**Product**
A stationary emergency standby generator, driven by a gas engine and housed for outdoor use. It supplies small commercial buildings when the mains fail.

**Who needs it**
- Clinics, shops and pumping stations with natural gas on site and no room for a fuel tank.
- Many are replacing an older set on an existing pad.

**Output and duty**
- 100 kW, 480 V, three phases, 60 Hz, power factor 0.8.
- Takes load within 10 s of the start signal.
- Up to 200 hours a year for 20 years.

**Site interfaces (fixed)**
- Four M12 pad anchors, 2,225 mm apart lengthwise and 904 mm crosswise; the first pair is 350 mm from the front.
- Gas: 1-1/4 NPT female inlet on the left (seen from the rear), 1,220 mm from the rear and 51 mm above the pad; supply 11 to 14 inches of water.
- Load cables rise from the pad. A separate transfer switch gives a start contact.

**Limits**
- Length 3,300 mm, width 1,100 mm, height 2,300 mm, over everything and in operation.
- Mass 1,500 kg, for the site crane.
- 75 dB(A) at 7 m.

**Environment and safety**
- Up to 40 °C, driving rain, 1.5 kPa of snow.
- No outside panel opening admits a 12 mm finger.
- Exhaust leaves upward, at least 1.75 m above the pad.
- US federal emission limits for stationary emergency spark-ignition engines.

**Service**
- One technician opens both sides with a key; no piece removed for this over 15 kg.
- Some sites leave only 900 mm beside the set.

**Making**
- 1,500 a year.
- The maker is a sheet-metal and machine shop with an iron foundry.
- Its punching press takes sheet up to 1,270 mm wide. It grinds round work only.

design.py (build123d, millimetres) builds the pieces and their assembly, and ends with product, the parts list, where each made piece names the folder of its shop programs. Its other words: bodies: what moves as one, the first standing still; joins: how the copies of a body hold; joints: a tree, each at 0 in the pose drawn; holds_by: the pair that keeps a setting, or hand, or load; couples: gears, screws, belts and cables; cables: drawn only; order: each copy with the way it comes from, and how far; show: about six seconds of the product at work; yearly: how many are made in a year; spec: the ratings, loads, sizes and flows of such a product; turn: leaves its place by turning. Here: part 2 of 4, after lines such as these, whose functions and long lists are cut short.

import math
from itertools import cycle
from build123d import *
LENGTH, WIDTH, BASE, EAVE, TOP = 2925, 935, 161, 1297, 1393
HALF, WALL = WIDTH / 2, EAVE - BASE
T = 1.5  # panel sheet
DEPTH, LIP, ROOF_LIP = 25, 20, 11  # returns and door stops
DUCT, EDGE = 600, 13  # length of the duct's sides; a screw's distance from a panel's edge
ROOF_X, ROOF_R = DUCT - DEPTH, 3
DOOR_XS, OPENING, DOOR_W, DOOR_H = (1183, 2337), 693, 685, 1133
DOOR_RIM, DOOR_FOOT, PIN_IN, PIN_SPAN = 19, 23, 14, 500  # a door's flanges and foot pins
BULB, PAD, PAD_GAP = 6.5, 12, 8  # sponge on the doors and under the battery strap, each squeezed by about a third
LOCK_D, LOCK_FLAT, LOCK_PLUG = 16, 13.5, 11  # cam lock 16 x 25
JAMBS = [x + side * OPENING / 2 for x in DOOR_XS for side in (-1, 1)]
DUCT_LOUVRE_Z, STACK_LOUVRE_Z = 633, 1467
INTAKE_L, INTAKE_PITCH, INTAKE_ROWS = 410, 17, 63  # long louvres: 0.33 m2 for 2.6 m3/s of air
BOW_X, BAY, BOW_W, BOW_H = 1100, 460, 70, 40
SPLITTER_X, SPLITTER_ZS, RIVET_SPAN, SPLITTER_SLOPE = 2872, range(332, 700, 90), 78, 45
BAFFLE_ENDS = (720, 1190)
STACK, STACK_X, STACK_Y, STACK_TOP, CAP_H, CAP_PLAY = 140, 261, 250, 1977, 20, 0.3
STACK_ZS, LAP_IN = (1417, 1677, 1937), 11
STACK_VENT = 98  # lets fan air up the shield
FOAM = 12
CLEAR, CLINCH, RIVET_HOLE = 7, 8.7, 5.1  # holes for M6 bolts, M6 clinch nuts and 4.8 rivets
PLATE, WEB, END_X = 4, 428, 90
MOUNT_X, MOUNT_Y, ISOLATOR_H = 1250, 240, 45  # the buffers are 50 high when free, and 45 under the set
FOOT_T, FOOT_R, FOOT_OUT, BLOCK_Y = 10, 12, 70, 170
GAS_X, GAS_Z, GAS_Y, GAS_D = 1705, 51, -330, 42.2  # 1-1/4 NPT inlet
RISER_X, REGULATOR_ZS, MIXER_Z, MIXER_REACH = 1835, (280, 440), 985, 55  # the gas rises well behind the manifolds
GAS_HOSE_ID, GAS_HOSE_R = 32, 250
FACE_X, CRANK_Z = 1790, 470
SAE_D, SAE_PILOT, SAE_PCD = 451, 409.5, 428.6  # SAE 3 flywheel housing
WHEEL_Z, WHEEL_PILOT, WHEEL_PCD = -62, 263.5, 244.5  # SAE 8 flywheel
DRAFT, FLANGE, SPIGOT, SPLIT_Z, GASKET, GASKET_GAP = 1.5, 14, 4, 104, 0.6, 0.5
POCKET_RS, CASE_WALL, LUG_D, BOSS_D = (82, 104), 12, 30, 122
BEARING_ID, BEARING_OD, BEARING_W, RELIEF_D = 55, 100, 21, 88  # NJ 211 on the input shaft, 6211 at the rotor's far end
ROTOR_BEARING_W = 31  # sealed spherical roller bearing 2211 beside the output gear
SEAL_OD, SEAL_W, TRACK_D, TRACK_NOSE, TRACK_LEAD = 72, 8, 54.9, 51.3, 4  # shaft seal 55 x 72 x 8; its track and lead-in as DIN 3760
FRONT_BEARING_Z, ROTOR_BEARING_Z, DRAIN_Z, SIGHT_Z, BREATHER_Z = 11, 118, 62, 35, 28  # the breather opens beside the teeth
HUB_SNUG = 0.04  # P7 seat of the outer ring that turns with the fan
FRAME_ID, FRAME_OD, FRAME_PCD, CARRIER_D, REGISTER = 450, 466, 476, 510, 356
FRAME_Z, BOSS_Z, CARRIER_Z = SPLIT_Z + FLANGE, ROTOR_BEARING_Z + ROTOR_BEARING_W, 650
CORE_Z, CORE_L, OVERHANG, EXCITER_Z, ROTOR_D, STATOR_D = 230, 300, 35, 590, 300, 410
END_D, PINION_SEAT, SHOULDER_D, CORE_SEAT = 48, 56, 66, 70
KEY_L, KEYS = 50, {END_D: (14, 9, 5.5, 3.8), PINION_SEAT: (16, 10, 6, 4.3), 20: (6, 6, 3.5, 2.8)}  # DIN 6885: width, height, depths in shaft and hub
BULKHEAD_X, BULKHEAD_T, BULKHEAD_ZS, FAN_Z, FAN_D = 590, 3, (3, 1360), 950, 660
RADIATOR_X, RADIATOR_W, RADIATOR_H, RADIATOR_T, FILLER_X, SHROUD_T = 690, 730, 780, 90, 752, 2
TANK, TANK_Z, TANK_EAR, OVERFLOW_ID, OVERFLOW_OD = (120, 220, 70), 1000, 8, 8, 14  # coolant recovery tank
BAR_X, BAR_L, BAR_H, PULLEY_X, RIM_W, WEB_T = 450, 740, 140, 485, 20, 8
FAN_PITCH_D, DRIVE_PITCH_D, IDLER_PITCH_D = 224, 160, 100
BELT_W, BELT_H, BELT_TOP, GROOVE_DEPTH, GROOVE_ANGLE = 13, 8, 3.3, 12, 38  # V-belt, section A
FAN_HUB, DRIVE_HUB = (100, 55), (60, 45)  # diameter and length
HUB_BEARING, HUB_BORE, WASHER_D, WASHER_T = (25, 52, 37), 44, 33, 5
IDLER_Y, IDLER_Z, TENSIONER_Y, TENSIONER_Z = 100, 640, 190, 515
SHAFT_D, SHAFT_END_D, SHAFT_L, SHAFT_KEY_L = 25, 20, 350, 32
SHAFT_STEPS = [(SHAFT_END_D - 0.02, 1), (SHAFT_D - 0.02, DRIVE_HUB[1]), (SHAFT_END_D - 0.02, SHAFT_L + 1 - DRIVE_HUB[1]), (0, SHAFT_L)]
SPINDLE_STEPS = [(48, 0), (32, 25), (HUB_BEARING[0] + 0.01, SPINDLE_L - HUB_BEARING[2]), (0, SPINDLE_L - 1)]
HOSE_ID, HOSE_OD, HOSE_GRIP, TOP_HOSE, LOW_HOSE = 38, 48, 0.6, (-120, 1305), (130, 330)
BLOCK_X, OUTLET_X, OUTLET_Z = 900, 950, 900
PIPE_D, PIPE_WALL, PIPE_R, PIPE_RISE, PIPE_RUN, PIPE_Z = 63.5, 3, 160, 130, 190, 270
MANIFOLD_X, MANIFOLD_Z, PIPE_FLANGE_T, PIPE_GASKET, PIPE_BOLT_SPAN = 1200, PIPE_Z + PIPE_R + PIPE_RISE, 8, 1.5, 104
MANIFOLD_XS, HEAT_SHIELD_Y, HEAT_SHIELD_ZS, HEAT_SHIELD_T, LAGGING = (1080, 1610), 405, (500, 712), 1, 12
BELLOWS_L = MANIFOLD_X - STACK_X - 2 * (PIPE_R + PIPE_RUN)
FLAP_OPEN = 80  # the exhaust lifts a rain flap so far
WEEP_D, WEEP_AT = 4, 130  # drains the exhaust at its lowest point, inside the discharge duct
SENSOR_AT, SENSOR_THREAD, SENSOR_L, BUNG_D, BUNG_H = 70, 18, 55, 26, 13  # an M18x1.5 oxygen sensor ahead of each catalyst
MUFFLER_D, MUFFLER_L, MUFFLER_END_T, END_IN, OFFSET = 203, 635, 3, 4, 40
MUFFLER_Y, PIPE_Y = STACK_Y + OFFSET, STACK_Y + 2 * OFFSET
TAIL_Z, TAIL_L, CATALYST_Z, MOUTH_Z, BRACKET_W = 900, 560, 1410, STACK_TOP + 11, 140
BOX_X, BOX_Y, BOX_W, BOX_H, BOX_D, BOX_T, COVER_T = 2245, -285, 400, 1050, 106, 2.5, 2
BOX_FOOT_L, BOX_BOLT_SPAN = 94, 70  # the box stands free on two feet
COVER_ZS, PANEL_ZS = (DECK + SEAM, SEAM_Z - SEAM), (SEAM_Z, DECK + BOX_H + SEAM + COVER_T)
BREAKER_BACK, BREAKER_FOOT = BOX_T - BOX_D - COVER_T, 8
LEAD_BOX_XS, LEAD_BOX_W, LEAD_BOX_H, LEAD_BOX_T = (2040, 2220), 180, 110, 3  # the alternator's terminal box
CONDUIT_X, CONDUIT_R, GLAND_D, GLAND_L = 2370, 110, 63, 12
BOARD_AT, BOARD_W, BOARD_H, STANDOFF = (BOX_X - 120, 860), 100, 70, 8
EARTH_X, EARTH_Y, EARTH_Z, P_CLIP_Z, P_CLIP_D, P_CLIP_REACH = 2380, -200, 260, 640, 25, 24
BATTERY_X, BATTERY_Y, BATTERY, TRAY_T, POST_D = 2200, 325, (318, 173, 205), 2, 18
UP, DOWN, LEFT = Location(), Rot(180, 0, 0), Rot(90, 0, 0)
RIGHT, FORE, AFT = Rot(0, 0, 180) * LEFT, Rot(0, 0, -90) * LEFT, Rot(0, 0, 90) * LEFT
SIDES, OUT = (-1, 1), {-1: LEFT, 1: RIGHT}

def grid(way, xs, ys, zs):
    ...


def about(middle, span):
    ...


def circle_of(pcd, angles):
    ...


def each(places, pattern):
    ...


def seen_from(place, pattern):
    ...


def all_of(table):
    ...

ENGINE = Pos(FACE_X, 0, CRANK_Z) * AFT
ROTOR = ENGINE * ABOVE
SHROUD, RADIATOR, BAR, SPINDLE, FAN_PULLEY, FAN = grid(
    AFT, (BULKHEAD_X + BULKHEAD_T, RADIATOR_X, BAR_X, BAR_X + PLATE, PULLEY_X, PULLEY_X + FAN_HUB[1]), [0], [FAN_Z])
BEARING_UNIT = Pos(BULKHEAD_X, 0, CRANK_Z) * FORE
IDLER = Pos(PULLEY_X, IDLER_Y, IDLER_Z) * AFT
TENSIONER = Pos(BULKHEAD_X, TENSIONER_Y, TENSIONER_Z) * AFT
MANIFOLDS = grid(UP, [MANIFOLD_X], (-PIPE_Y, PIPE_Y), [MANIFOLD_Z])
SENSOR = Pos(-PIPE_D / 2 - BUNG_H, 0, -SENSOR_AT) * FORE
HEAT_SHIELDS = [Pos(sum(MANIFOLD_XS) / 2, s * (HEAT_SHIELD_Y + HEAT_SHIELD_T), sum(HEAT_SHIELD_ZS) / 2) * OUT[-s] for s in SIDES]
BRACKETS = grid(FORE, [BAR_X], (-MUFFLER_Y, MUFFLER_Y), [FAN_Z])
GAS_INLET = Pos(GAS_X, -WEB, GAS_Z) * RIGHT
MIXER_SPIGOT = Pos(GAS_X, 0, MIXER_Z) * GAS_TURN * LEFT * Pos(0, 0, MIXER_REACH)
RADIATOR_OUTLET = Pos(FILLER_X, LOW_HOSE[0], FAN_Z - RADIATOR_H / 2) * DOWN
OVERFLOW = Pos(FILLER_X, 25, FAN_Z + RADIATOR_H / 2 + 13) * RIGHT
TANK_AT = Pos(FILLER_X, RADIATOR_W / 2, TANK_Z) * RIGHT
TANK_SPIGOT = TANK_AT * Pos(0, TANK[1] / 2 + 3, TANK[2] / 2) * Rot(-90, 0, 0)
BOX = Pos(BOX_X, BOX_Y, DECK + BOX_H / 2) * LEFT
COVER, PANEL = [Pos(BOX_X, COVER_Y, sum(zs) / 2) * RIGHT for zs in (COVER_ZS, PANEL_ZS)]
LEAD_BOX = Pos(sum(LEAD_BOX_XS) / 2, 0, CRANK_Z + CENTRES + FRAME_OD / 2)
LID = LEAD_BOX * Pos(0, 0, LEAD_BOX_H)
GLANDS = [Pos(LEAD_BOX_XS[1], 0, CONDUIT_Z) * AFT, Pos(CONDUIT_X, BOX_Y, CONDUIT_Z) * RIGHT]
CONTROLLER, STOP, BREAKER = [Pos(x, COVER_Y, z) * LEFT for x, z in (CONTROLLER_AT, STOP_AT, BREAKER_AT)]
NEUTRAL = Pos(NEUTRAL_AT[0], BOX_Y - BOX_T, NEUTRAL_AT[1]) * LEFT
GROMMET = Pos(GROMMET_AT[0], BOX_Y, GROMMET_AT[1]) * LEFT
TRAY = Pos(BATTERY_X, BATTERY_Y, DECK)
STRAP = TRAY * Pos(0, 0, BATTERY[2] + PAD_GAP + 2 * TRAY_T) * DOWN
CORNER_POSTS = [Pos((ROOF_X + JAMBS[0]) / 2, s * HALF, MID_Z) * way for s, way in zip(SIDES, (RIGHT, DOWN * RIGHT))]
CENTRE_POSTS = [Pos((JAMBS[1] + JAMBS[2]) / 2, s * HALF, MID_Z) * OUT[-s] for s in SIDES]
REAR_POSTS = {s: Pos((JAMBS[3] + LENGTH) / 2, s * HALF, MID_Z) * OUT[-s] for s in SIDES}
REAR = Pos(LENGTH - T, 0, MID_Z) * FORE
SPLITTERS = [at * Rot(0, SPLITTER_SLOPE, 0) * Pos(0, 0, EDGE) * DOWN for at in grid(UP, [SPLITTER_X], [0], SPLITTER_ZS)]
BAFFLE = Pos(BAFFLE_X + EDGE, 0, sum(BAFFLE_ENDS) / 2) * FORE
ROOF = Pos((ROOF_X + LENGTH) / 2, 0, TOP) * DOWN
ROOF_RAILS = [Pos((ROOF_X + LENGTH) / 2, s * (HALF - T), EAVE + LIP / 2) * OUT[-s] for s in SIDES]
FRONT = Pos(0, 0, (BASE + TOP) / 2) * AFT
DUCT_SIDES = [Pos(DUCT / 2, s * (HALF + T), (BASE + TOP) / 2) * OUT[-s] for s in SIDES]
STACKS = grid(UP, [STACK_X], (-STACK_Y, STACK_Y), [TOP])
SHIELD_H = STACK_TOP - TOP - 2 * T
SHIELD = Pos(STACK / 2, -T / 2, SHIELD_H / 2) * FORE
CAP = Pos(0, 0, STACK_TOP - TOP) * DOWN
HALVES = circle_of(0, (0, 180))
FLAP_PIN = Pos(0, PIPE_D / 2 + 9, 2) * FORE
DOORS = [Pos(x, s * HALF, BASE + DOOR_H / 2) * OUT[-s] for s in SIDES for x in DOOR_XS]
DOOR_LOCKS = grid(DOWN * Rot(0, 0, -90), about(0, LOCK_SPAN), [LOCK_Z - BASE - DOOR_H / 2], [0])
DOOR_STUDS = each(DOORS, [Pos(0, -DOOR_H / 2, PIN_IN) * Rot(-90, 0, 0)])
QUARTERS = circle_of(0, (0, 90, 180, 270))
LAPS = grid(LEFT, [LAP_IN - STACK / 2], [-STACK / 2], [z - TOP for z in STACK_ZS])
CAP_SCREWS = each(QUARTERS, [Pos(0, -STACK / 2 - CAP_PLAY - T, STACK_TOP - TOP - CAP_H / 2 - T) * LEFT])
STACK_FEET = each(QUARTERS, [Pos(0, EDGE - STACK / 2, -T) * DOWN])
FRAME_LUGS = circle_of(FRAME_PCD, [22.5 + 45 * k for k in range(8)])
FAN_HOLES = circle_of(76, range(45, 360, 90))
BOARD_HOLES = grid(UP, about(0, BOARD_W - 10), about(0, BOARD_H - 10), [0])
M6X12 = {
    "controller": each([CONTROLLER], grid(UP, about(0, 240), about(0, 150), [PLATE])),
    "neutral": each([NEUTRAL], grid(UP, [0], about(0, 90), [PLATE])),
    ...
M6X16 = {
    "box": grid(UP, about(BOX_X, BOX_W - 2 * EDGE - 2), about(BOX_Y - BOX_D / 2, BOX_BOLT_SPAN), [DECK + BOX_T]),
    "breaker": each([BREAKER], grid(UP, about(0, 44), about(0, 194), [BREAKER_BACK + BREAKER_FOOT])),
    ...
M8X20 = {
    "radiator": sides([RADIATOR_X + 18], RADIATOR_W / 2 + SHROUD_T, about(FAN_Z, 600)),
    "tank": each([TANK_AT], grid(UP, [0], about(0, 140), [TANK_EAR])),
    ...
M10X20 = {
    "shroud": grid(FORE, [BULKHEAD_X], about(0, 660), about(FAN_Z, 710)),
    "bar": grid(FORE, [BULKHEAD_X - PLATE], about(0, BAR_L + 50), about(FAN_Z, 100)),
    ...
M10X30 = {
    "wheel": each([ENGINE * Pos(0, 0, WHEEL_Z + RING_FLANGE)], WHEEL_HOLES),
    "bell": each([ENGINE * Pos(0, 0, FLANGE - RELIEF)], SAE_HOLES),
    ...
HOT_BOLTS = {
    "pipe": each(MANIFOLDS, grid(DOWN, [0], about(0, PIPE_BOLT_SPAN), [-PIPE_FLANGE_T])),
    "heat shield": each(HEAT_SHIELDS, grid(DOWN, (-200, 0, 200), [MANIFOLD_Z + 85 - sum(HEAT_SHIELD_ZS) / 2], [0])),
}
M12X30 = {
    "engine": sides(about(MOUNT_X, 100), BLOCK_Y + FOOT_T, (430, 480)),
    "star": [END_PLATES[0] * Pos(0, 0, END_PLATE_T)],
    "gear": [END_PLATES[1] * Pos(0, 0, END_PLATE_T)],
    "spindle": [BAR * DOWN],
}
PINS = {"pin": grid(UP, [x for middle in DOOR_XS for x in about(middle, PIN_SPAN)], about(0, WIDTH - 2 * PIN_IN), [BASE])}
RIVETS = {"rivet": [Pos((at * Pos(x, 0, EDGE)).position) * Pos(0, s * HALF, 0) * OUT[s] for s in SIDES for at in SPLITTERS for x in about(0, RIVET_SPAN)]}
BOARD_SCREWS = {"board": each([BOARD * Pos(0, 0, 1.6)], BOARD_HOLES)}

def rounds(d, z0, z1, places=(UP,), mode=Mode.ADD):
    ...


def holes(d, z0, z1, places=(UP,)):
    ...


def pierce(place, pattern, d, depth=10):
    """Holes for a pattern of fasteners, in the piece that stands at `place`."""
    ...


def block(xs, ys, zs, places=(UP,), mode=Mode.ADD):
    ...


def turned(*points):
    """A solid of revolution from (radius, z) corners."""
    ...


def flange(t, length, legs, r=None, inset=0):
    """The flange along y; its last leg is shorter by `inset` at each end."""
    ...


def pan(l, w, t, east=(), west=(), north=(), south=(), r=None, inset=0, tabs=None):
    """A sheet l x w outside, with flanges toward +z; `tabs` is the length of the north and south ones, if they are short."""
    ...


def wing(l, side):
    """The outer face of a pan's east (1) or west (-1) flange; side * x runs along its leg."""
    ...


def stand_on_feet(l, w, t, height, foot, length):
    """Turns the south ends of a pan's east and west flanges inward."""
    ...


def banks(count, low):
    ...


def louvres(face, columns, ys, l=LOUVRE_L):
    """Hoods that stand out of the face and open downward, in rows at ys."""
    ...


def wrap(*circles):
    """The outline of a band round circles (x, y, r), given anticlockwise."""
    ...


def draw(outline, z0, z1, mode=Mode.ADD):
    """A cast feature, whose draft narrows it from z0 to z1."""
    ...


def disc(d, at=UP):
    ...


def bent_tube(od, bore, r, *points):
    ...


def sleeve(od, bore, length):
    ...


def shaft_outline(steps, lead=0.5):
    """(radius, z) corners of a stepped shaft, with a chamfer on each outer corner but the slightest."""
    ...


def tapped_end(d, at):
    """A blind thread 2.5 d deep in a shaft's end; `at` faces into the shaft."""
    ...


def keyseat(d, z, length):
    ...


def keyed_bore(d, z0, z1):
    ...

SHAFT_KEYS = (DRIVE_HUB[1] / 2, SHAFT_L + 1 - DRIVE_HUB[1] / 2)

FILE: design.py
def make_fan_spindle():
    with BuildPart() as spindle:
        add(turned(*shaft_outline(SPINDLE_STEPS)))
        tapped_end(12, UP)
        tapped_end(8, Pos(0, 0, SPINDLE_STEPS[-1][1]) * DOWN)
    return spindle.part


def make_end_washer():
    return sleeve(WASHER_D, 8.5, WASHER_T)

def make_drive_shaft():
    with BuildPart() as shaft:
        add(turned(*shaft_outline(SHAFT_STEPS)))
        tapped_end(8, Pos(0, 0, SHAFT_STEPS[0][1]))
        for z in SHAFT_KEYS:
            keyseat(SHAFT_END_D, z, SHAFT_KEY_L)
    return shaft.part


def pulley_casting(pitch_d, hub, stock=0):
    with BuildPart() as casting:
        draw(disc(pitch_d + 2 * BELT_TOP + 2 * stock + 2), -stock, RIM_W + stock)
        draw(disc(pitch_d - 30), RIM_W + 4, WEB_T, Mode.SUBTRACT)
        draw(disc(hub[0]), WEB_T, hub[1] + stock)
        fillet(casting.edges().filter_by(GeomType.CIRCLE).filter_by_position(Axis.Z, WEB_T - 0.1, WEB_T + 0.1), 4)
    return casting.part


def groove_outline(pitch_d):
    r, floor = pitch_d / 2 + BELT_TOP, BELT_W / 2 - GROOVE_DEPTH * math.tan(math.radians(GROOVE_ANGLE / 2))
    return [(r, (RIM_W - BELT_W) / 2), (r - GROOVE_DEPTH, RIM_W / 2 - floor), (r - GROOVE_DEPTH, RIM_W / 2 + floor), (r, (RIM_W + BELT_W) / 2)]


def make_pulley(pitch_d, hub):
    with BuildPart() as pulley:
        add(pulley_casting(pitch_d, hub))
        rounds(pitch_d + 2 * BELT_TOP, 0, hub[1], mode=Mode.INTERSECT)
        add(turned(*groove_outline(pitch_d)), mode=Mode.SUBTRACT)
    return pulley.part

def make_fan_pulley():
    with BuildPart() as pulley:
        add(make_pulley(FAN_PITCH_D, FAN_HUB))
        holes(HUB_BORE, 0, FAN_HUB[1])
        holes(HUB_BEARING[1] - HUB_SNUG, FAN_HUB[1] - HUB_BEARING[2], FAN_HUB[1])
        for at in FAN_HOLES:
            tapped_end(8, at * Pos(0, 0, FAN_HUB[1]) * DOWN)
    return pulley.part


def make_drive_pulley():
    with BuildPart() as pulley:
        add(make_pulley(DRIVE_PITCH_D, DRIVE_HUB))
        keyed_bore(SHAFT_END_D, 0, DRIVE_HUB[1])
    return pulley.part


# Exhaust
def pipe_bend():
    drop = -PIPE_R - PIPE_RISE
    return bent_tube(PIPE_D, PIPE_D - 2 * PIPE_WALL, PIPE_R, (0, 0, 0), (0, 0, drop), (PIPE_R + PIPE_RUN, 0, drop))


def make_exhaust_elbow():
    with BuildPart() as elbow:
        add(pipe_bend())
        holes(SENSOR_THREAD, -BUNG_H - PIPE_D / 2, 0, [SENSOR])
    return elbow.part


def make_muffler_elbow():
    with BuildPart() as elbow:
        add(pipe_bend())
        holes(WEEP_D, -PIPE_D, 0, [Pos(PIPE_R + WEEP_AT, 0, -PIPE_R - PIPE_RISE)])
    return elbow.part


def make_heat_shield():
    """Stands between a manifold and the door's lining, and closes its ends."""
    with BuildPart() as shield:
        add(pan(MANIFOLD_XS[1] - MANIFOLD_XS[0] + 40, HEAT_SHIELD_ZS[1] - HEAT_SHIELD_ZS[0], HEAT_SHIELD_T, [60], [60], [60], [DEPTH]))
        pierce(HEAT_SHIELDS[0], HOT_BOLTS["heat shield"], 12)
    return shield.part


def make_pipe_flange(t=PIPE_FLANGE_T):
    with BuildPart() as plate:
        extrude(wrap((0, -PIPE_BOLT_SPAN / 2, 16), (0, 0, 44), (0, PIPE_BOLT_SPAN / 2, 16), (0, 0, 44)), t)
        holes(PIPE_D + 0.3, 0, t)
        holes(11, 0, t, grid(UP, [0], about(0, PIPE_BOLT_SPAN), [0]))
    return plate.part


def make_muffler_shell():
    return sleeve(MUFFLER_D, MUFFLER_D - 2 * T, MUFFLER_L)


def make_muffler_end():
    with BuildPart() as end:
        rounds(MUFFLER_D - 2 * T - 0.3, 0, MUFFLER_END_T)
        holes(PIPE_D + 0.3, 0, MUFFLER_END_T, [Pos(OFFSET, 0, 0)])
    return end.part


def make_muffler_baffle():
    with BuildPart() as baffle:
        add(make_muffler_end())
        holes(24, 0, MUFFLER_END_T, circle_of(130, range(90, 271, 45)))
    return baffle.part


def make_tail_pipe():
    return sleeve(PIPE_D, PIPE_D - 2 * PIPE_WALL, TAIL_L)


def make_muffler_bracket():
    leg = [BAR_X - STACK_X - math.sqrt((MUFFLER_D / 2) ** 2 - (BRACKET_W / 2 - BULKHEAD_T) ** 2)]
    with BuildPart() as bracket:
        add(pan(BRACKET_W, BAR_H, BULKHEAD_T, leg, leg))
        pierce(BRACKETS[0], M10X20["muffler"], 11)
    return bracket.part


# Electrics
def make_connection_box():
    leg = [BOX_D - BOX_T, -DEPTH]
    with BuildPart() as box:
        add(pan(BOX_W, BOX_H, BOX_T, leg, leg, north=[BOX_D - 1]))
        stand_on_feet(BOX_W, BOX_H, BOX_T, BOX_D, DEPTH, BOX_FOOT_L)
        pierce(BOX, M6X16["box"] + M6X16["box earth"], CLEAR)
        pierce(BOX, M6X12["cover"] + M6X12["panel"] + M6X12["neutral"] + M6X12["clip"] + M6X16["breaker"], CLINCH, 12)
        pierce(BOX, BOARD_SCREWS["board"], 4.2, 12)
        pierce(BOX, GLANDS[1:], GLAND_D + 0.5)
        holes(60, 0, BOX_T, seen_from(BOX, [GROMMET]))
    return box.part


def make_box_cover():
    """A plain front, which comes off and leaves the breaker and its lugs in place."""
    with BuildPart() as cover:
        add(pan(BOX_W + 2 * DEPTH, COVER_ZS[1] - COVER_ZS[0], COVER_T))
        pierce(COVER, M6X12["cover"] + M6X16["cover earth"], CLEAR)
        block(about(0, 64), about(0, 94), (-COVER_T, 0), seen_from(COVER, [BREAKER]), Mode.SUBTRACT)
    return cover.part


def make_control_panel():
    """Its top return laps over the box."""
    with BuildPart() as panel:
        add(pan(BOX_W + 2 * DEPTH, PANEL_ZS[1] - PANEL_ZS[0], COVER_T, north=[DEPTH], south=[DEPTH], tabs=BOX_W - 4 * BOX_T))
        pierce(PANEL, M6X12["panel"] + M6X16["panel earth"], CLEAR)
        pierce(PANEL, M6X12["controller"], CLINCH)
        pierce(PANEL, [STOP], 22.3)
        block(about(0, 221), about(0, 161), (-COVER_T, 0), seen_from(PANEL, [CONTROLLER]), Mode.SUBTRACT)
    return panel.part


def make_terminal_lid():
    with BuildPart() as lid:
        add(pan(LEAD_BOX_XS[1] - LEAD_BOX_XS[0] + 4, LEAD_BOX_W + 4, T))
        pierce(LID, M6X12["lid"], CLEAR)
    return lid.part


def make_relay_board():
    with BuildPart() as board:
        block(about(0, BOARD_W), about(0, BOARD_H), (0, 1.6))
        holes(3.2, 0, 1.6, BOARD_HOLES)
    return board.part


def make_battery_tray():
    with BuildPart() as tray:
        add(pan(BATTERY[0] + 70, BATTERY[1] + 2 * TRAY_T + 1, TRAY_T, north=[DEPTH], south=[DEPTH]))
        pierce(TRAY, M6X16["battery"], CLEAR)
    return tray.part


def make_battery_strap():
    leg = [BATTERY[2] + PAD_GAP, -28]
    with BuildPart() as strap:
        add(pan(BATTERY[0] + 2 * TRAY_T + 1, 46, TRAY_T, leg, leg))
        pierce(STRAP, M6X16["battery"], CLEAR)
    return strap.part


# Enclosure
JAMB = [DEPTH - T, -LIP]
POST_RIM = [DEPTH - 3.5]
SILL = [END_X + 10]  # reaches over the end member, so that no hand gets in from below


def make_corner_post():
    with BuildPart() as post:
        add(pan(JAMBS[0] - ROOF_X, WALL, T, [60], JAMB, POST_RIM, POST_RIM, inset=ROOF_LIP))
        for place in CORNER_POSTS:  # one post serves both sides, upside down on the right
            pierce(place, M6X16["foot"] + M6X12["eave"], CLEAR)
            pierce(place, M6X12["post"], CLINCH)
    return post.part


def make_centre_post():
    with BuildPart() as post:
        add(pan(JAMBS[2] - JAMBS[1], WALL, T, JAMB, JAMB, POST_RIM, POST_RIM, inset=ROOF_LIP))
        pierce(CENTRE_POSTS[0], M6X16["foot"] + M6X12["eave"], CLEAR)
    return post.part


def make_rear_post(side):
    east, west = ([DEPTH], JAMB)[::side]
    with BuildPart() as post:
        add(pan(LENGTH - JAMBS[3], WALL, T, east, west, POST_RIM, POST_RIM, inset=ROOF_LIP))
        pierce(REAR_POSTS[side], M6X16["foot"] + M6X12["eave"] + M6X12["baffle"] + M6X12["rear"], CLEAR)
        pierce(REAR_POSTS[side], RIVETS["rivet"], RIVET_HOLE)
    return post.part


def make_left_rear_post():
    return make_rear_post(-1)


def make_right_rear_post():
    return make_rear_post(1)


def make_rear_panel():
    """The air intake"""
    with BuildPart() as rear:
        add(pan(WIDTH - 8, WALL, T, north=[DEPTH], south=SILL, tabs=2 * WEB))
        pierce(REAR, M6X12["rear eave"], CLEAR)
        pierce(REAR, M6X12["rear"], CLINCH)
        louvres(UP, 2, [(k - (INTAKE_ROWS - 1) / 2) * INTAKE_PITCH for k in range(INTAKE_ROWS)], INTAKE_L)
    return rear.part


def make_splitter():
    with BuildPart() as splitter:
        add(pan(RIVET_SPAN + 26, WIDTH - 2 * T, T, [12], [12], [DEPTH], [DEPTH]))
        pierce(SPLITTERS[0], RIVETS["rivet"], RIVET_HOLE)
    return splitter.part


def make_intake_baffle():
    with BuildPart() as baffle:
        add(pan(WIDTH - 2 * T, BAFFLE_ENDS[1] - BAFFLE_ENDS[0], T, [DEPTH], [DEPTH], [DEPTH], [DEPTH]))
        pierce(BAFFLE, M6X12["baffle"], CLINCH)
    return baffle.part


def make_roof_rail():
    """Welded inside the roof's skirt: it lies on the posts, and its lip stops the doors"""
    with BuildPart() as rail:
        add(pan(LENGTH - ROOF_X - 2 * DEPTH, LIP, T, south=[DEPTH - 2 * T, -ROOF_LIP], r=ROOF_R))
        for place in ROOF_RAILS:
            pierce(place, M6X12["eave"], CLINCH)
    return rail.part


def make_roof():
    skirt = [TOP - EAVE]
    with BuildPart() as roof:
        add(pan(LENGTH - ROOF_X, WIDTH, T, skirt + [DEPTH], skirt, skirt, skirt, r=ROOF_R, inset=DEPTH))
        pierce(ROOF, M6X12["rear eave"] + M6X12["duct"] + M6X12["skirt"], CLINCH)
        pierce(ROOF, [Pos(FILLER_X, 0, TOP)], 100)  # over the radiator cap
    return roof.part


def make_roof_bow():
    """Carries snow"""
    return pan(BOW_W, WIDTH - 2 * (T + ROOF_R), T, [BOW_H], [BOW_H])


def make_roof_lining():
    with BuildPart() as lining:
        add(pan(BAY - BOW_W - 10, 2 * WEB, FOAM))
    return lining.part


def make_discharge_duct():
    height, top = TOP - BASE, Rot(0, 0, 90) * wing(TOP - BASE, 1)
    with BuildPart() as duct:
        add(pan(WIDTH, height, T, [DEPTH], [DEPTH], [ROOF_X, DEPTH], SILL))
        with Locations(*[top * Pos((ROOF_X + DEPTH) / 2, s * HALF, 0) * Rot(0, 0, 90 * s) for s in SIDES]):
            add(flange(T, ROOF_X - DEPTH - 4 * T, [DEPTH]))
        pierce(FRONT, M6X12["duct"] + M6X16["sill"] + M6X12["stack"], CLEAR)
        pierce(FRONT, M6X12["side"], CLINCH)
        pierce(FRONT, STACKS, STACK_VENT)
        louvres(UP, 7, banks(6, DUCT_LOUVRE_Z - BASE - height / 2))
    return duct.part


def make_duct_side():
    with BuildPart() as side:
        add(pan(DUCT, TOP - BASE, T))
        pierce(DUCT_SIDES[0], M6X12["side"] + M6X12["post"] + M6X12["skirt"], CLEAR)
        louvres(UP, 4, banks(6, DUCT_LOUVRE_Z - (BASE + TOP) / 2))
    return side.part


def make_stack_shield():
    """Two faces of a stack, and a lap that goes behind the other shield."""
    faces = [Pos(-T / 2, 0, 0), wing(STACK - T, 1) * Pos(STACK / 2, 0, 0)]
    with BuildPart() as shield:
        add(pan(STACK - T, SHIELD_H, T, [STACK], [LAP_IN + 9], south=[DEPTH], tabs=80))
        with Locations(faces[1] * Pos(0, -SHIELD_H / 2, 0) * Rot(0, 0, -90)):
            add(flange(T, 80, [DEPTH]))
        pierce(SHIELD, LAPS, CLEAR)
        pierce(SHIELD, each(HALVES[1:], LAPS) + CAP_SCREWS + STACK_FEET, CLINCH)
        for face in faces:
            louvres(face, 1, banks(4, STACK_LOUVRE_Z - TOP - SHIELD_H / 2))
    return shield.part


def make_stack_cap():
    size = STACK + 2 * (T + CAP_PLAY)
    with BuildPart() as cap:
        add(pan(size, size, T, [CAP_H], [CAP_H], [CAP_H], [CAP_H]))
        pierce(CAP, CAP_SCREWS, CLEAR)
        holes(PIPE_D + 6, 0, T)
    return cap.part


def make_door():
    with BuildPart() as door:
        add(pan(DOOR_W, DOOR_H, T, [DOOR_RIM], [DOOR_RIM], [DOOR_RIM], [DOOR_FOOT]))
        with BuildSketch(*DOOR_LOCKS):
            Circle(LOCK_D / 2 + 0.1)
            Rectangle(2 * LOCK_D, LOCK_FLAT + 0.2, mode=Mode.INTERSECT)
        extrude(amount=-T, mode=Mode.SUBTRACT)
        holes(10, -1, 3, seen_from(DOORS[0], PINS["pin"]))
        holes(6, -1, 3, seen_from(DOORS[0], DOOR_STUDS))
    return door.part


def make_door_lining():
    with BuildPart() as lining:
        add(pan(DOOR_W - 50, DOOR_H - 90, FOAM))
    return lining.part


# Bought pieces
def make_door_seal():
    """Stuck over the rim along a door's top and sides; drawn unsqueezed."""
    with BuildPart() as seal:
        with BuildSketch(Plane.XY.offset(10)):
            with Locations((0, 8)):
                Rectangle(DOOR_W + 3, DOOR_H - 13)
            with Locations((0, -8)):
                Rectangle(DOOR_W - 15, DOOR_H, mode=Mode.SUBTRACT)
        extrude(amount=DOOR_RIM + BULB - 10)
        add(pan(DOOR_W, DOOR_H, T, [DOOR_RIM], [DOOR_RIM], [DOOR_RIM], [DOOR_FOOT]), mode=Mode.SUBTRACT)
    return seal.part


def make_bulkhead_seal():
    """Keeps hot air from going back round the radiator, and ends above the exhaust pipes. Drawn as squeezed, from 20 to 13.5."""
    low, top, xs = PIPE_Z + 130, BULKHEAD_ZS[1] - 2, (ROOF_X + T - BULKHEAD_X - 0.3, 0)
    with BuildPart() as strip:
        block(xs, about(0, 2 * WEB - 2), (low, top))
        block(xs, about(0, 2 * WEB - 32), (low, top - 15), mode=Mode.SUBTRACT)
    return strip.part


def make_lock_barrel():
    with BuildPart() as barrel:
        rounds(LOCK_D, -DEPTH + 0.2, 0)
        Box(LOCK_D, LOCK_FLAT, 2 * DEPTH, mode=Mode.INTERSECT)
        rounds(19, 0, 2)
        chamfer(barrel.edges().group_by(Axis.Z)[-1], 0.8)
        holes(LOCK_PLUG + 0.1, -DEPTH, 2)
    return barrel.part


def make_lock_plug():
    with BuildPart() as plug:
        rounds(LOCK_PLUG, -DEPTH, 2)
        block((-1, 1), (-3.4, 3.4), (-14, 2), mode=Mode.SUBTRACT)
    return plug.part


def make_lock_cam():
    with BuildPart() as cam:
        with BuildSketch(Plane.XY.offset(-DEPTH)):
            SlotCenterPoint((11.75, 0), (23.5, 0), 13)
        extrude(amount=-3)
        chamfer(cam.edges().group_by(Axis.Z)[-1], 2.5)  # draws the door in against its seal
        rounds(7, -DEPTH - 5, -DEPTH)
    return cam.part


def hexagon(flats, z0, z1, mode=Mode.ADD):
    with BuildSketch(Plane.XY.offset(z0)) as outline:
        RegularPolygon(flats / 2, 6, major_radius=False)
    extrude(outline.sketch, z1 - z0, mode=mode)


def make_lock_nut():
    with BuildPart() as nut:
        hexagon(19, -T - 2.5, -T)
        holes(LOCK_D, -DEPTH, 0)
    return nut.part


FLANGE_HEADS = {6: (10, 14.2, 6.6), 8: (13, 18, 8.1), 10: (15, 22.3, 9.2), 12: (16, 26.6, 11.5)}  # flats, flange, height
FLANGE_NUTS = {5: (8, 11.8, 5), 6: (10, 14.2, 6), 10: (15, 21.8, 10), 12: (18, 26, 12)}


def flange_head(d, flats, rim, height):
    add(turned((0, 0), (rim / 2, 0), (rim / 2, d / 6), (flats / 2 - 0.5, d / 3), (0, d / 3)))
    hexagon(flats, d / 6, height)


def make_bolt(d, length):
    with BuildPart() as bolt:
        flange_head(d, *FLANGE_HEADS[d])
        add(turned((0, -length), (d / 2 - 0.7, -length), (d / 2, 1 - length), (d / 2, 0), (0, 0)))
    return bolt.part


def make_nut(d):
    with BuildPart() as nut:
        flange_head(d, *FLANGE_NUTS[d])
        holes(d, 0, d)
    return nut.part


def make_clinch_nut():
    return turned((3, -0.9), (CLINCH / 2, -0.9), (CLINCH / 2, 0), (5.5, 0), (5.5, 4), (3, 4))


def make_door_pin():
    with BuildPart() as screw:
        rounds(5, -12, 0)
        rounds(8.5, 0, 5)
        hexagon(4, 2.5, 5, Mode.SUBTRACT)
    return screw.part


def make_earth_stud():
    return turned((0, 0), (3, 0), (3, 15.4), (2.4, 16), (0, 16))


def make_board_screw():
    return turned((0, -6), (1.5, -6), (1.5, 0), (2.8, 0), (2.8, 1.1), (1.6, 2.4), (0, 2.4))


def make_rivet():
    return turned((1.5, -7.8), (2.6, -7.8), (3.5, -5), (3.3, -2 * T), (2.4, -2 * T), (2.4, 0), (5, 0), (5, 0.7), (3.2, 1.6), (1.5, 2))


def make_key(d, length):
    with BuildPart() as key:
        with BuildSketch():
            SlotOverall(length, KEYS[d][0])
        extrude(amount=KEYS[d][1])
    return key.part


def make_dowel():
    return turned((0, 0), (3.2, 0), (4, 0.8), (4, 23.2), (3.2, 24), (0, 24))

def make_oil_plug():
    with BuildPart() as plug:
        rounds(16, -12, -2)
        hexagon(8, -7, 0, Mode.SUBTRACT)
    return plug.part


def make_sight_glass():
    with BuildPart() as glass:
        rounds(16, -12, 4)
        hexagon(22, 4, 12)
        holes(11, -12, 9)
        holes(16, 11, 12)
    return glass.part


def make_breather():
    """Its standpipe keeps the oil that the gear throws from the cap; its hexagon stands above the case's flange, where a spanner fits."""
    with BuildPart() as breather:
        rounds(16, -12, 60)
        hexagon(19, 52, 60)
        rounds(26, 60, 76)
        holes(10, -12, 72)
        holes(3, -13, 13, [Pos(0, 0, 66) * LEFT])
    return breather.part


def make_inner_ring(bore, outside, width):
    step = (outside - bore) / 3
    with BuildPart() as ring:
        add(sleeve(bore + step, bore, width))
        chamfer(ring.edges().filter_by(GeomType.CIRCLE).sort_by(SortBy.RADIUS)[:2], 1)
        with Locations((0, 0, width / 2)):
            Torus((bore + outside) / 4, 0.45 * step, mode=Mode.SUBTRACT)  # raceway
    return ring.part


def make_outer_ring(bore, outside, width):
    """With its balls or rollers, drawn as one round ring"""
    step = (outside - bore) / 3
    with BuildPart() as ring:
        add(sleeve(outside, bore + step + 0.2, width))
        chamfer(ring.edges().filter_by(GeomType.CIRCLE).sort_by(SortBy.RADIUS)[-2:], 1)
        with Locations((0, 0, width / 2)):
            Torus((bore + outside) / 4, 0.45 * step - 0.03)
        for z in (0, width):
            holes(outside - step, z - 0.5, z + 0.5)
    return ring.part


def make_shaft_seal():
    bore, outside = TRACK_D / 2, SEAL_OD / 2
    return turned((bore + 1, 0), (outside, 0), (outside, SEAL_W), (outside - 2, SEAL_W), (outside - 2, 2), (bore + 3, 2), (bore + 3, SEAL_W - 1), (bore, SEAL_W - 1), (bore, SEAL_W - 2))


def make_isolator():
    with BuildPart() as mount:
        rounds(75, 0, ISOLATOR_H)
        rounds(12, -37, ISOLATOR_H + 37)
    return mount.part


NOSE_Z = PULLEY_X + SHAFT_L + 5 - FACE_X
STARTER = Pos(195, -90, 0)


def make_engine():
    """Block, heads, manifolds, intake, mixer, air cleaner, starter and flywheel housing."""
    front, back = BLOCK_X - FACE_X, -120
    half = [(130, -250), (BLOCK_Y, -70), (BLOCK_Y, 45), (335, 235), (215, 350), (70, 230)]
    with BuildPart() as engine:
        with BuildSketch(Plane.XY.offset(front)):
            Polygon(*half, *[(-x, y) for x, y in half[::-1]])
        extrude(amount=back - front)
        rounds(SAE_D, back, 0)
        holes(SAE_PILOT + 0.1, back + 12, 0)
        rounds(70, *[x - FACE_X for x in MANIFOLD_XS], grid(UP, (-PIPE_Y, PIPE_Y), [175], [0]))
        rounds(24, -60, -HEAT_SHIELD_T, seen_from(ENGINE, HOT_BOLTS["heat shield"]))
        block((-PIPE_Y, PIPE_Y), (158, 192), (0, 44), [Pos(0, 0, front + z) for z in range(200, 700, 110)])
        rounds(150, front + 120, back - 40, grid(UP, (-55, 55), [290], [0]))
        rounds(90, back - 200, back + 5, [STARTER])
        rounds(8, back - 215, back - 200, [STARTER])
        block((-60, 60), (200, 400), (back - 60, GAS_X + 45 - FACE_X))
        mixer = seen_from(ENGINE, [Pos(GAS_X, 0, 0)])
        rounds(90, CRANK_Z + 400, MIXER_Z + 45, mixer)
        rounds(150, MIXER_Z + 45, MIXER_Z + 175, mixer)
        for at, d, bore, z0, z1 in [(MIXER_SPIGOT, GAS_HOSE_ID, 26, -30, 40),
                                    (Pos(OUTLET_X, TOP_HOSE[0], OUTLET_Z), HOSE_ID, 32, -170, 40),
                                    (Pos(BLOCK_X, *LOW_HOSE) * FORE, HOSE_ID, 32, -20, 40)]:
            rounds(d, z0, z1, seen_from(ENGINE, [at]))
            holes(bore, z0, z1, seen_from(ENGINE, [at]))
        ports = seen_from(ENGINE, MANIFOLDS)
        rounds(70, PIPE_GASKET, 80, ports)
        block((-42, 42), (-68, 68), (PIPE_GASKET, 26), ports)
        holes(PIPE_D - 2 * PIPE_WALL, 0, 70, ports)
        holes(70.1, front, 0)
        pierce(ENGINE, M10X30["bell"] + all_of(HOT_BOLTS), 10, 34)
        pierce(ENGINE, M12X30["engine"], 12, 34)
    return engine.part


def make_crankshaft():
    front = BLOCK_X - FACE_X
    with BuildPart() as crank:
        rounds(70, front - 1, WHEEL_Z - 40)
        rounds(170, front - 25, front - 0.2)
        rounds(SHAFT_END_D, NOSE_Z, front)
        rounds(360, -107.8, WHEEL_Z + 4)
        holes(WHEEL_PILOT, WHEEL_Z, 0)
        holes(130, WHEEL_Z - 38, 0)
        pierce(ENGINE, M10X30["wheel"], 10, 34)
    return crank.part


STATOR_LEADS = each([LEAD_BOX], grid(UP, [-40], (45, -45, -15, 15, 0), [30]))  # three phases, neutral, and field and sensing wires


def make_stator():
    """Wound core and exciter field in their frame, with the terminal box on top. Air passes between the ribs that hold the core."""
    box, (l, w) = seen_from(ROTOR, [LEAD_BOX]), (LEAD_BOX_XS[1] - LEAD_BOX_XS[0], LEAD_BOX_W)
    with BuildPart() as stator:
        rounds(FRAME_OD, FRAME_Z, CARRIER_Z)
        for z in (FRAME_Z, CARRIER_Z - 24):
            rounds(LUG_D + 2, z, z + 24, FRAME_LUGS)
        block(about(0, l), about(0, w), (-25, LEAD_BOX_H), box)
        block(about(0, l - 2 * LEAD_BOX_T), about(0, w - 2 * LEAD_BOX_T), (1, LEAD_BOX_H), box, Mode.SUBTRACT)
        block(about(0, 20), about(0, 20), (-LEAD_BOX_H - T, -T), seen_from(ROTOR, M6X12["lid"]))
        block((-60, -20), about(0, 120), (0, 30), box)
        rounds(20, -16, 0, seen_from(ROTOR, M6X12["stator earth"]))
        holes(FRAME_ID, FRAME_Z, CARRIER_Z)
        for z in (FRAME_Z, CARRIER_Z - 10):
            add(Pos(0, 0, z) * sleeve(FRAME_ID, REGISTER + 0.05, 10))
        add(Pos(0, 0, FRAME_Z) * sleeve(FRAME_ID, REGISTER, 10) & Pos(0, -200, FRAME_Z) * Box(250, 200, 20, mode=Mode.PRIVATE), mode=Mode.SUBTRACT)  # clears the input bearing
        add(Pos(0, 0, CORE_Z) * sleeve(STATOR_D, ROTOR_D + 3, CORE_L))
        block((190, FRAME_ID / 2 + 2), (-6, 6), (CORE_Z, CORE_Z + CORE_L), circle_of(0, range(0, 360, 60)))
        add(Pos(0, 0, CORE_Z - OVERHANG) * sleeve(370, ROTOR_D + 20, CORE_L + 2 * OVERHANG))
        add(Pos(0, 0, EXCITER_Z) * sleeve(240, 172, 36))
        block((115, FRAME_ID / 2 + 2), (-10, 10), (EXCITER_Z, EXCITER_Z + 36), QUARTERS)
        block((-12, 12), (-4, 4), (FRAME_Z + 28, CORE_Z - 8), circle_of(FRAME_OD, [270 + 3.6 * (k - 39.5) for k in range(80)]), Mode.SUBTRACT)  # air outlets, 0.049 m2; the top is shut against drips
        for z in (FRAME_Z, CARRIER_Z - 24):
            holes(10, z, z + 24, FRAME_LUGS)
        pierce(ROTOR, M6X12["stator earth"] + M6X12["lid"], 6, 15)
        pierce(ROTOR, GLANDS[:1], GLAND_D + 0.5)
    return stator.part


def make_rotor():
    """Four wound poles, with the cooling fan."""
    fan = BOSS_Z + 3
    with BuildPart() as rotor:
        rounds(ROTOR_D, CORE_Z, CORE_Z + CORE_L)
        block((45, ROTOR_D), (45, ROTOR_D), (CORE_Z, CORE_Z + CORE_L), QUARTERS, Mode.SUBTRACT)
        block((60, 115), (-70, 70), (CORE_Z - OVERHANG, CORE_Z + CORE_L + OVERHANG), QUARTERS)
        add(Pos(0, 0, fan) * sleeve(150, 100, CORE_Z - fan))
        add(Pos(0, 0, fan) * sleeve(REGISTER - 6, 100, 3))
        block((120, REGISTER / 2 - 4), (-1.5, 1.5), (fan, CORE_Z - OVERHANG - 4), circle_of(0, range(0, 360, 30)))
        holes(CORE_SEAT, CORE_Z, CORE_Z + CORE_L)
    return rotor.part


def make_exciter():
    with BuildPart() as exciter:
        rounds(90, CORE_Z + CORE_L, EXCITER_Z)
        rounds(170, EXCITER_Z - 12, EXCITER_Z + 40)
        holes(SHOULDER_D, CORE_Z, CARRIER_Z)
    return exciter.part


def make_radiator():
    ports = seen_from(RADIATOR, [Pos(RADIATOR_X + RADIATOR_T, *TOP_HOSE) * AFT, RADIATOR_OUTLET])
    cock = seen_from(RADIATOR, [Pos(0, -380, 0) * RADIATOR_OUTLET])
    with BuildPart() as radiator:
        block(about(0, RADIATOR_W), about(0, RADIATOR_H), (0, RADIATOR_T))
        for z in (0, RADIATOR_T):
            block(about(0, 680), about(0, 660), about(z, 20), mode=Mode.SUBTRACT)
        block(about(0, 8), about(0, 660), (0, RADIATOR_T), [Pos(x, 0, 0) for x in range(-330, 331, 20)], Mode.SUBTRACT)  # air passes between the tubes
        rounds(HOSE_ID, 0, 40, ports)
        holes(32, -40, 40, ports)
        rounds(44, 0, 26, seen_from(RADIATOR, [Pos(FILLER_X, 0, FAN_Z + RADIATOR_H / 2)]))
        rounds(OVERFLOW_ID, -5, 20, seen_from(RADIATOR, [OVERFLOW]))
        holes(5, -20, 20, seen_from(RADIATOR, [OVERFLOW]))
        rounds(16, 0, 20, cock)
        block(about(0, 30), about(0, 4), (20, 32), cock)
        pierce(RADIATOR, M8X20["radiator"] + M8X20["tank"], 8, 23)
    return radiator.part


def make_recovery_tank():
    """Takes the coolant that the cap lets out when hot, and gives it back."""
    (w, h, depth), wells, spigot = TANK, seen_from(TANK_AT, M8X20["tank"]), seen_from(TANK_AT, [TANK_SPIGOT])
    with BuildPart() as tank:
        block(about(0, w), about(0, h), (4, depth))
        fillet(tank.edges(), 8)
        block(about(0, w - 10), about(0, h - 10), (9, depth - 5), mode=Mode.SUBTRACT)
        rounds(32, -TANK_EAR, depth - TANK_EAR, wells)
        holes(26, 0, depth, wells)
        holes(9, -TANK_EAR, 0, wells)
        rounds(36, -5, 18, each(spigot, [Pos(-34, 0, 0)]))  # filler cap
        rounds(OVERFLOW_ID, -5, 20, spigot)
        holes(5, -10, 20, spigot)
    return tank.part


def make_fan():
    with BuildPart() as fan:
        add(turned((22, 0), (110, 0), (110, 85), (22, 85)))
        block((90, FAN_D / 2 - 2), (-44, 44), (-2, 2), each(circle_of(0, range(0, 360, 40)), [Pos(0, 0, 55) * Rot(32, 0, 0)]))
        holes(208, 5, 100)
        holes(9, 0, 5, FAN_HOLES)
    return fan.part


def belt_line():
    return wrap((0, 0, DRIVE_PITCH_D / 2), (IDLER_Y, IDLER_Z - CRANK_Z, IDLER_PITCH_D / 2), (0, FAN_Z - CRANK_Z, FAN_PITCH_D / 2)).wire()


def make_belt():
    path, low = belt_line(), BELT_W / 2 - BELT_H * math.tan(math.radians(GROOVE_ANGLE / 2))
    with BuildPart() as belt:
        with BuildSketch(Plane(path @ 0, x_dir=(path % 0).cross(Vector(0, 0, 1)), z_dir=path % 0)):
            Polygon((BELT_TOP, -BELT_W / 2), (BELT_TOP, BELT_W / 2), (BELT_TOP - BELT_H, low), (BELT_TOP - BELT_H, -low))
        sweep(path=path)
    return belt.part


def make_tensioner():
    reach = seen_from(TENSIONER, [IDLER])[0].position
    with BuildPart() as arm:
        rounds(56, -70, 0)
        with BuildSketch(Plane.XY.offset(reach.Z + RIM_W + 0.2)):
            add(wrap((0, 0, 30), (reach.X, reach.Y, 18)))
        extrude(amount=20)
        rounds(17, -1, RIM_W + 1, [Pos(reach)])
        rounds(26, -6, -0.2, [Pos(reach)])
        holes(10, -22, 0)
    return arm.part


def make_idler():
    with BuildPart() as idler:
        add(sleeve(IDLER_PITCH_D + 2 * BELT_TOP, 17.1, RIM_W))
        add(turned(*groove_outline(IDLER_PITCH_D)), mode=Mode.SUBTRACT)
    return idler.part


def make_bearing_housing():
    """UCF205"""
    with BuildPart() as housing:
        with BuildSketch():
            RectangleRounded(95, 95, 12.5)
        extrude(amount=14)
        rounds(66, 14, 27)
        holes(33.8, 0, 27)
        pierce(BEARING_UNIT, M10X30["bearing"], 12, 15)
    return housing.part


GRUB = Pos(0, SHAFT_STEPS[1][0] / 2 + 6, 31) * RIGHT


def make_bearing_insert():
    with BuildPart() as ring:
        add(Pos(0, 0, 1.7) * sleeve(33.7, SHAFT_D, 34.1))
        holes(6, -8, 0, [GRUB])
    return ring.part


def make_grub_screw():
    with BuildPart() as screw:
        rounds(6, -6, 0)
        hexagon(3, -2, 0, Mode.SUBTRACT)
    return screw.part


def make_flex_coupling():
    with BuildPart() as coupling:
        rounds(44, -44, 34)
        rounds(84, -12, 14)
        keyed_bore(SHAFT_END_D, -44, 34)
    return coupling.part


def make_top_hose():
    run = OUTLET_X - RADIATOR_X - RADIATOR_T - 5
    return bent_tube(HOSE_OD, HOSE_ID - HOSE_GRIP, 80, (0, 0, 0), (run, 0, 0), (run, 0, OUTLET_Z + 5 - TOP_HOSE[1]))


def make_bottom_hose():
    drop = RADIATOR_OUTLET.position.Z - LOW_HOSE[1]
    return bent_tube(HOSE_OD, HOSE_ID - HOSE_GRIP, 80, (0, 0, 5), (0, 0, drop), (BLOCK_X - 5 - FILLER_X, 0, drop))


def make_overflow_hose():
    end = seen_from(OVERFLOW, [TANK_SPIGOT])[0].position
    return bent_tube(OVERFLOW_OD, OVERFLOW_ID - HOSE_GRIP, 40, (0, 0, 0), (0, 0, end.Z), tuple(end))


def make_gas_hose():
    end = seen_from(GAS_HOSE_AT, [MIXER_SPIGOT])[0].position
    return bent_tube(GAS_HOSE_ID + 10, GAS_HOSE_ID - HOSE_GRIP, GAS_HOSE_R, (0, 0, 0), (0, 0, end.Z), tuple(end))


def make_clip(d):
    with BuildPart() as clip:
        rounds(d + 2, 0, 12)
        block((d / 2, d / 2 + 10), (-10, 10), (1, 11))
        holes(d, 0, 12)
    return clip.part


def make_bellows():
    with BuildPart() as bellows:
        rounds(PIPE_D + 3, -45, BELLOWS_L + 45)
        rounds(84, -4, 4, [Pos(0, 0, z) for z in range(8, BELLOWS_L, 12)])
        with Locations((0, 0, -42), (0, 0, BELLOWS_L + 30)):
            add(make_clip(PIPE_D + 3))
        holes(PIPE_D, -45, BELLOWS_L + 45)
    return bellows.part


def make_blanket():
    """Laced round a down pipe and its bellows, as far as the bulkhead."""
    drop, cuff, end = -PIPE_R - PIPE_RISE, PIPE_R + PIPE_RUN - 48, MANIFOLD_X - BULKHEAD_X - 10
    along = [Pos(0, 0, drop) * AFT]
    with BuildPart() as blanket:
        add(bent_tube(PIPE_D + 2 * LAGGING, PIPE_D, PIPE_R, (0, 0, -25), (0, 0, drop), (cuff - LAGGING, 0, drop)))
        rounds(90 + 2 * LAGGING, cuff - LAGGING, end, along)
        holes(PIPE_D, cuff - LAGGING, cuff, along)
        holes(90, cuff, end, along)
        holes(BUNG_D + 4, -BUNG_H - PIPE_D / 2, 0, [SENSOR])
    return blanket.part


def make_sensor_bung():
    """Its saddle lies on the pipe."""
    with BuildPart() as bung:
        rounds(BUNG_D, -2 * BUNG_H, 0)
        holes(PIPE_D, -BUNG_D, BUNG_D, [Pos(0, 0, -BUNG_H - PIPE_D / 2) * LEFT])
        holes(SENSOR_THREAD, -2 * BUNG_H, 0)
    return bung.part


def make_oxygen_sensor():
    with BuildPart() as sensor:
        rounds(12, -28, 0)
        rounds(SENSOR_THREAD, -10, 0)
        rounds(22, 0, 2)
        hexagon(22, 2, 10)
        rounds(16, 10, SENSOR_L)
    return sensor.part


def make_catalyst():
    """Its can has two walls, with ceramic fibre between them."""
    r, top = PIPE_D / 2, MOUTH_Z - CATALYST_Z
    zs = (0, 70, 110, top - 110, top - 70, top)
    outside, inside = (r + 1.5, r + 1.5, 54, 54, r, r), (r, r, 44, 44, r - 1.5, r - 1.5)
    with BuildPart() as catalyst:
        add(turned(*zip(outside, zs), *list(zip(inside, zs))[::-1]))
        add(Pos(0, 0, 15) * make_clip(PIPE_D + 3))
    return catalyst.part


def make_rain_cap():
    """A band on the outlet, with two cheeks, the flap's pin and its stop."""
    y = FLAP_PIN.position.Y
    with BuildPart() as band:
        rounds(PIPE_D + 4, -10, -1)
        for x in about(0, 12.4):
            block(about(x, 2), (0, y + 4), (-10, -1))
            block(about(x, 2), about(y, 8), (-1, 6))
        holes(PIPE_D, -10, 0)
        rounds(3, -7.2, 7.2, [FLAP_PIN, FLAP_PIN * Rot(0, 0, FLAP_OPEN) * Pos(-7, -3, 0)])
    return band.part


def make_rain_flap():
    with BuildPart() as flap:
        rounds(PIPE_D + 5, 0, T)
        block((-9, 20), about(0, 3), about(0, 10), [FLAP_PIN])
        rounds(7, -5, 5, [FLAP_PIN])
        holes(3.1, -5, 5, [FLAP_PIN])
    return flap.part


def make_gas_inlet():
    with BuildPart() as inlet:
        with BuildSketch():
            SlotOverall(112, 56)
        extrude(amount=18)
        rounds(54, 18, 48)
        holes(GAS_D, 0, 48)
        pierce(GAS_INLET, M10X20["gas"], 10, 24)
    return inlet.part


def make_gas_pipe():
    run, aft = GAS_Y + WEB, GAS_X - RISER_X
    return bent_tube(GAS_D, 35, 42, (0, 0, 30), (0, 0, run), (aft, 0, run), (aft, REGULATOR_ZS[0] + 18 - GAS_Z, run))


def make_regulator():
    height = REGULATOR_ZS[1] - REGULATOR_ZS[0]
    with BuildPart() as regulator:
        rounds(64, 0, height - 5)
        rounds(GAS_HOSE_ID, 0, height + 35)
        rounds(130, 20, 65, [Pos(0, 0, 85) * LEFT])  # diaphragm
        rounds(50, 20, 100, [Pos(0, 0, 50) * AFT])  # shut-off solenoid
        holes(26, 0, height + 35)
        holes(GAS_D, 0, 20)
    return regulator.part


BATTERY_POSTS = grid(UP, about(0, 240), [55], [BATTERY[2]])


def make_battery():
    with BuildPart() as battery:
        block(about(0, BATTERY[0]), about(0, BATTERY[1]), (0, BATTERY[2]))
        fillet(battery.edges(), 4)
        rounds(POST_D, 0, 20, BATTERY_POSTS)
    return battery.part


def make_post_clamp():
    with BuildPart() as clamp:
        rounds(30, 2, 24)
        block(about(0, 22), (-28, 0), (2, 24))
        holes(POST_D, 0, 20)
    return clamp.part

def make_p_clip():
    loop = [Pos(0, 0, P_CLIP_D / 2 + 3) * LEFT]
    with BuildPart() as clip:
        block((0, P_CLIP_REACH + 8), about(0, 15), (0, 2))
        rounds(P_CLIP_D + 5.6, -7.5, 7.5, loop)
        holes(P_CLIP_D, -7.5, 7.5, loop)
        holes(6.4, 0, 2, [Pos(P_CLIP_REACH, 0, 0)])
    return clip.part


def make_controller():
    with BuildPart() as controller:
        block(about(0, 260), about(0, 180), (0, PLATE))
        block(about(0, 220), about(0, 160), (-50, 12))
        block(about(0, 130), (0, 60), (11, 12), mode=Mode.SUBTRACT)
        rounds(18, 12, 14, grid(UP, range(-80, 81, 40), [-40], [0]))
        pierce(CONTROLLER, M6X12["controller"], CLEAR)
    return controller.part


def make_breaker():
    with BuildPart() as breaker:
        block(about(0, 140), about(0, 257), (BREAKER_BACK, -COVER_T))
        block(about(0, 60), about(0, 90), (-COVER_T, 6))
        block(about(0, 20.2), (-30, 30), (-12, 6), mode=Mode.SUBTRACT)
        holes(20, 0, BOX_D, seen_from(BREAKER, M6X16["breaker"]))
        pierce(BREAKER, M6X16["breaker"], CLEAR)
    return breaker.part


def make_breaker_handle():
    with BuildPart() as handle:
        block(about(0, 20), (10, 30), (-12, 28))
    return handle.part


def make_stop_body():
    with BuildPart() as body:
        rounds(29.5, 0, 11)
        rounds(22, -14, 0)
        block(about(0, 14), about(0, 16), (-47, -14))
        holes(16.1, -5, 11)
    return body.part


def make_stop_head():
    return turned((0, 0), (8, 0), (8, 16), (20, 20), (20, 32), (12, 39), (0, 39))


def make_neutral_block():
    with BuildPart() as neutral:
        block(about(0, 40), about(0, 110), (0, PLATE))
        block(about(0, 36), about(0, 64), (PLATE, 40))
        pierce(NEUTRAL, M6X12["neutral"], CLEAR)
    return neutral.part


def make_conduit():
    """Carries the alternator's leads to the box; a gland at each end."""
    ends = seen_from(GLANDS[0], GLANDS)
    far = ends[1].position
    with BuildPart() as conduit:
        add(bent_tube(60, 52, CONDUIT_R, (0, 0, 0), (0, 0, far.Z), tuple(far)))
        for at in ends:
            add(at * turned((26, -GLAND_L), (GLAND_D / 2, -GLAND_L), (GLAND_D / 2, 0), (37, 0), (37, 30), (32, 35), (26, 35)))
    return conduit.part


def make_gland_nut():
    with BuildPart() as nut:
        hexagon(70, -6, 0)
        holes(GLAND_D, -6, 0)
    return nut.part


def make_grommet(hole):
    r = hole / 2
    return turned((r - 5, -3), (r + 4, -3), (r + 4, 0), (r, 0), (r, BOX_T), (r + 4, BOX_T), (r + 4, BOX_T + 3), (r - 5, BOX_T + 3))


def make_access_cover():
    return turned((0, -4), (58, -4), (58, 0), (50, 0), (50, T), (52, T + 0.5), (49, 8), (45, 8), (45, 0), (0, 0))


def copies(piece, places):
    return [at * piece for at in places]


BEARING, SPHERICAL = [(BEARING_ID, BEARING_OD, width) for width in (BEARING_W, ROTOR_BEARING_W)]
INPUT_BEARINGS = [ENGINE * Pos(0, 0, z) for z in (FRONT_BEARING_Z, SPLIT_Z)]
DRIVE_END, FAR_END = [ROTOR * Pos(0, 0, z) for z in (ROTOR_BEARING_Z, CARRIER_Z)]
BEARING_IN_HUB = FAN * Pos(0, 0, -HUB_BEARING[2])
TOP_HOSE_AT = Pos(RADIATOR_X + RADIATOR_T + 5, *TOP_HOSE)
GAS_HOSE_AT = Pos(RISER_X, GAS_Y, REGULATOR_ZS[1])
BELLOWS = grid(AFT, [STACK_X + PIPE_R + PIPE_RUN], (-PIPE_Y, PIPE_Y), [PIPE_Z])
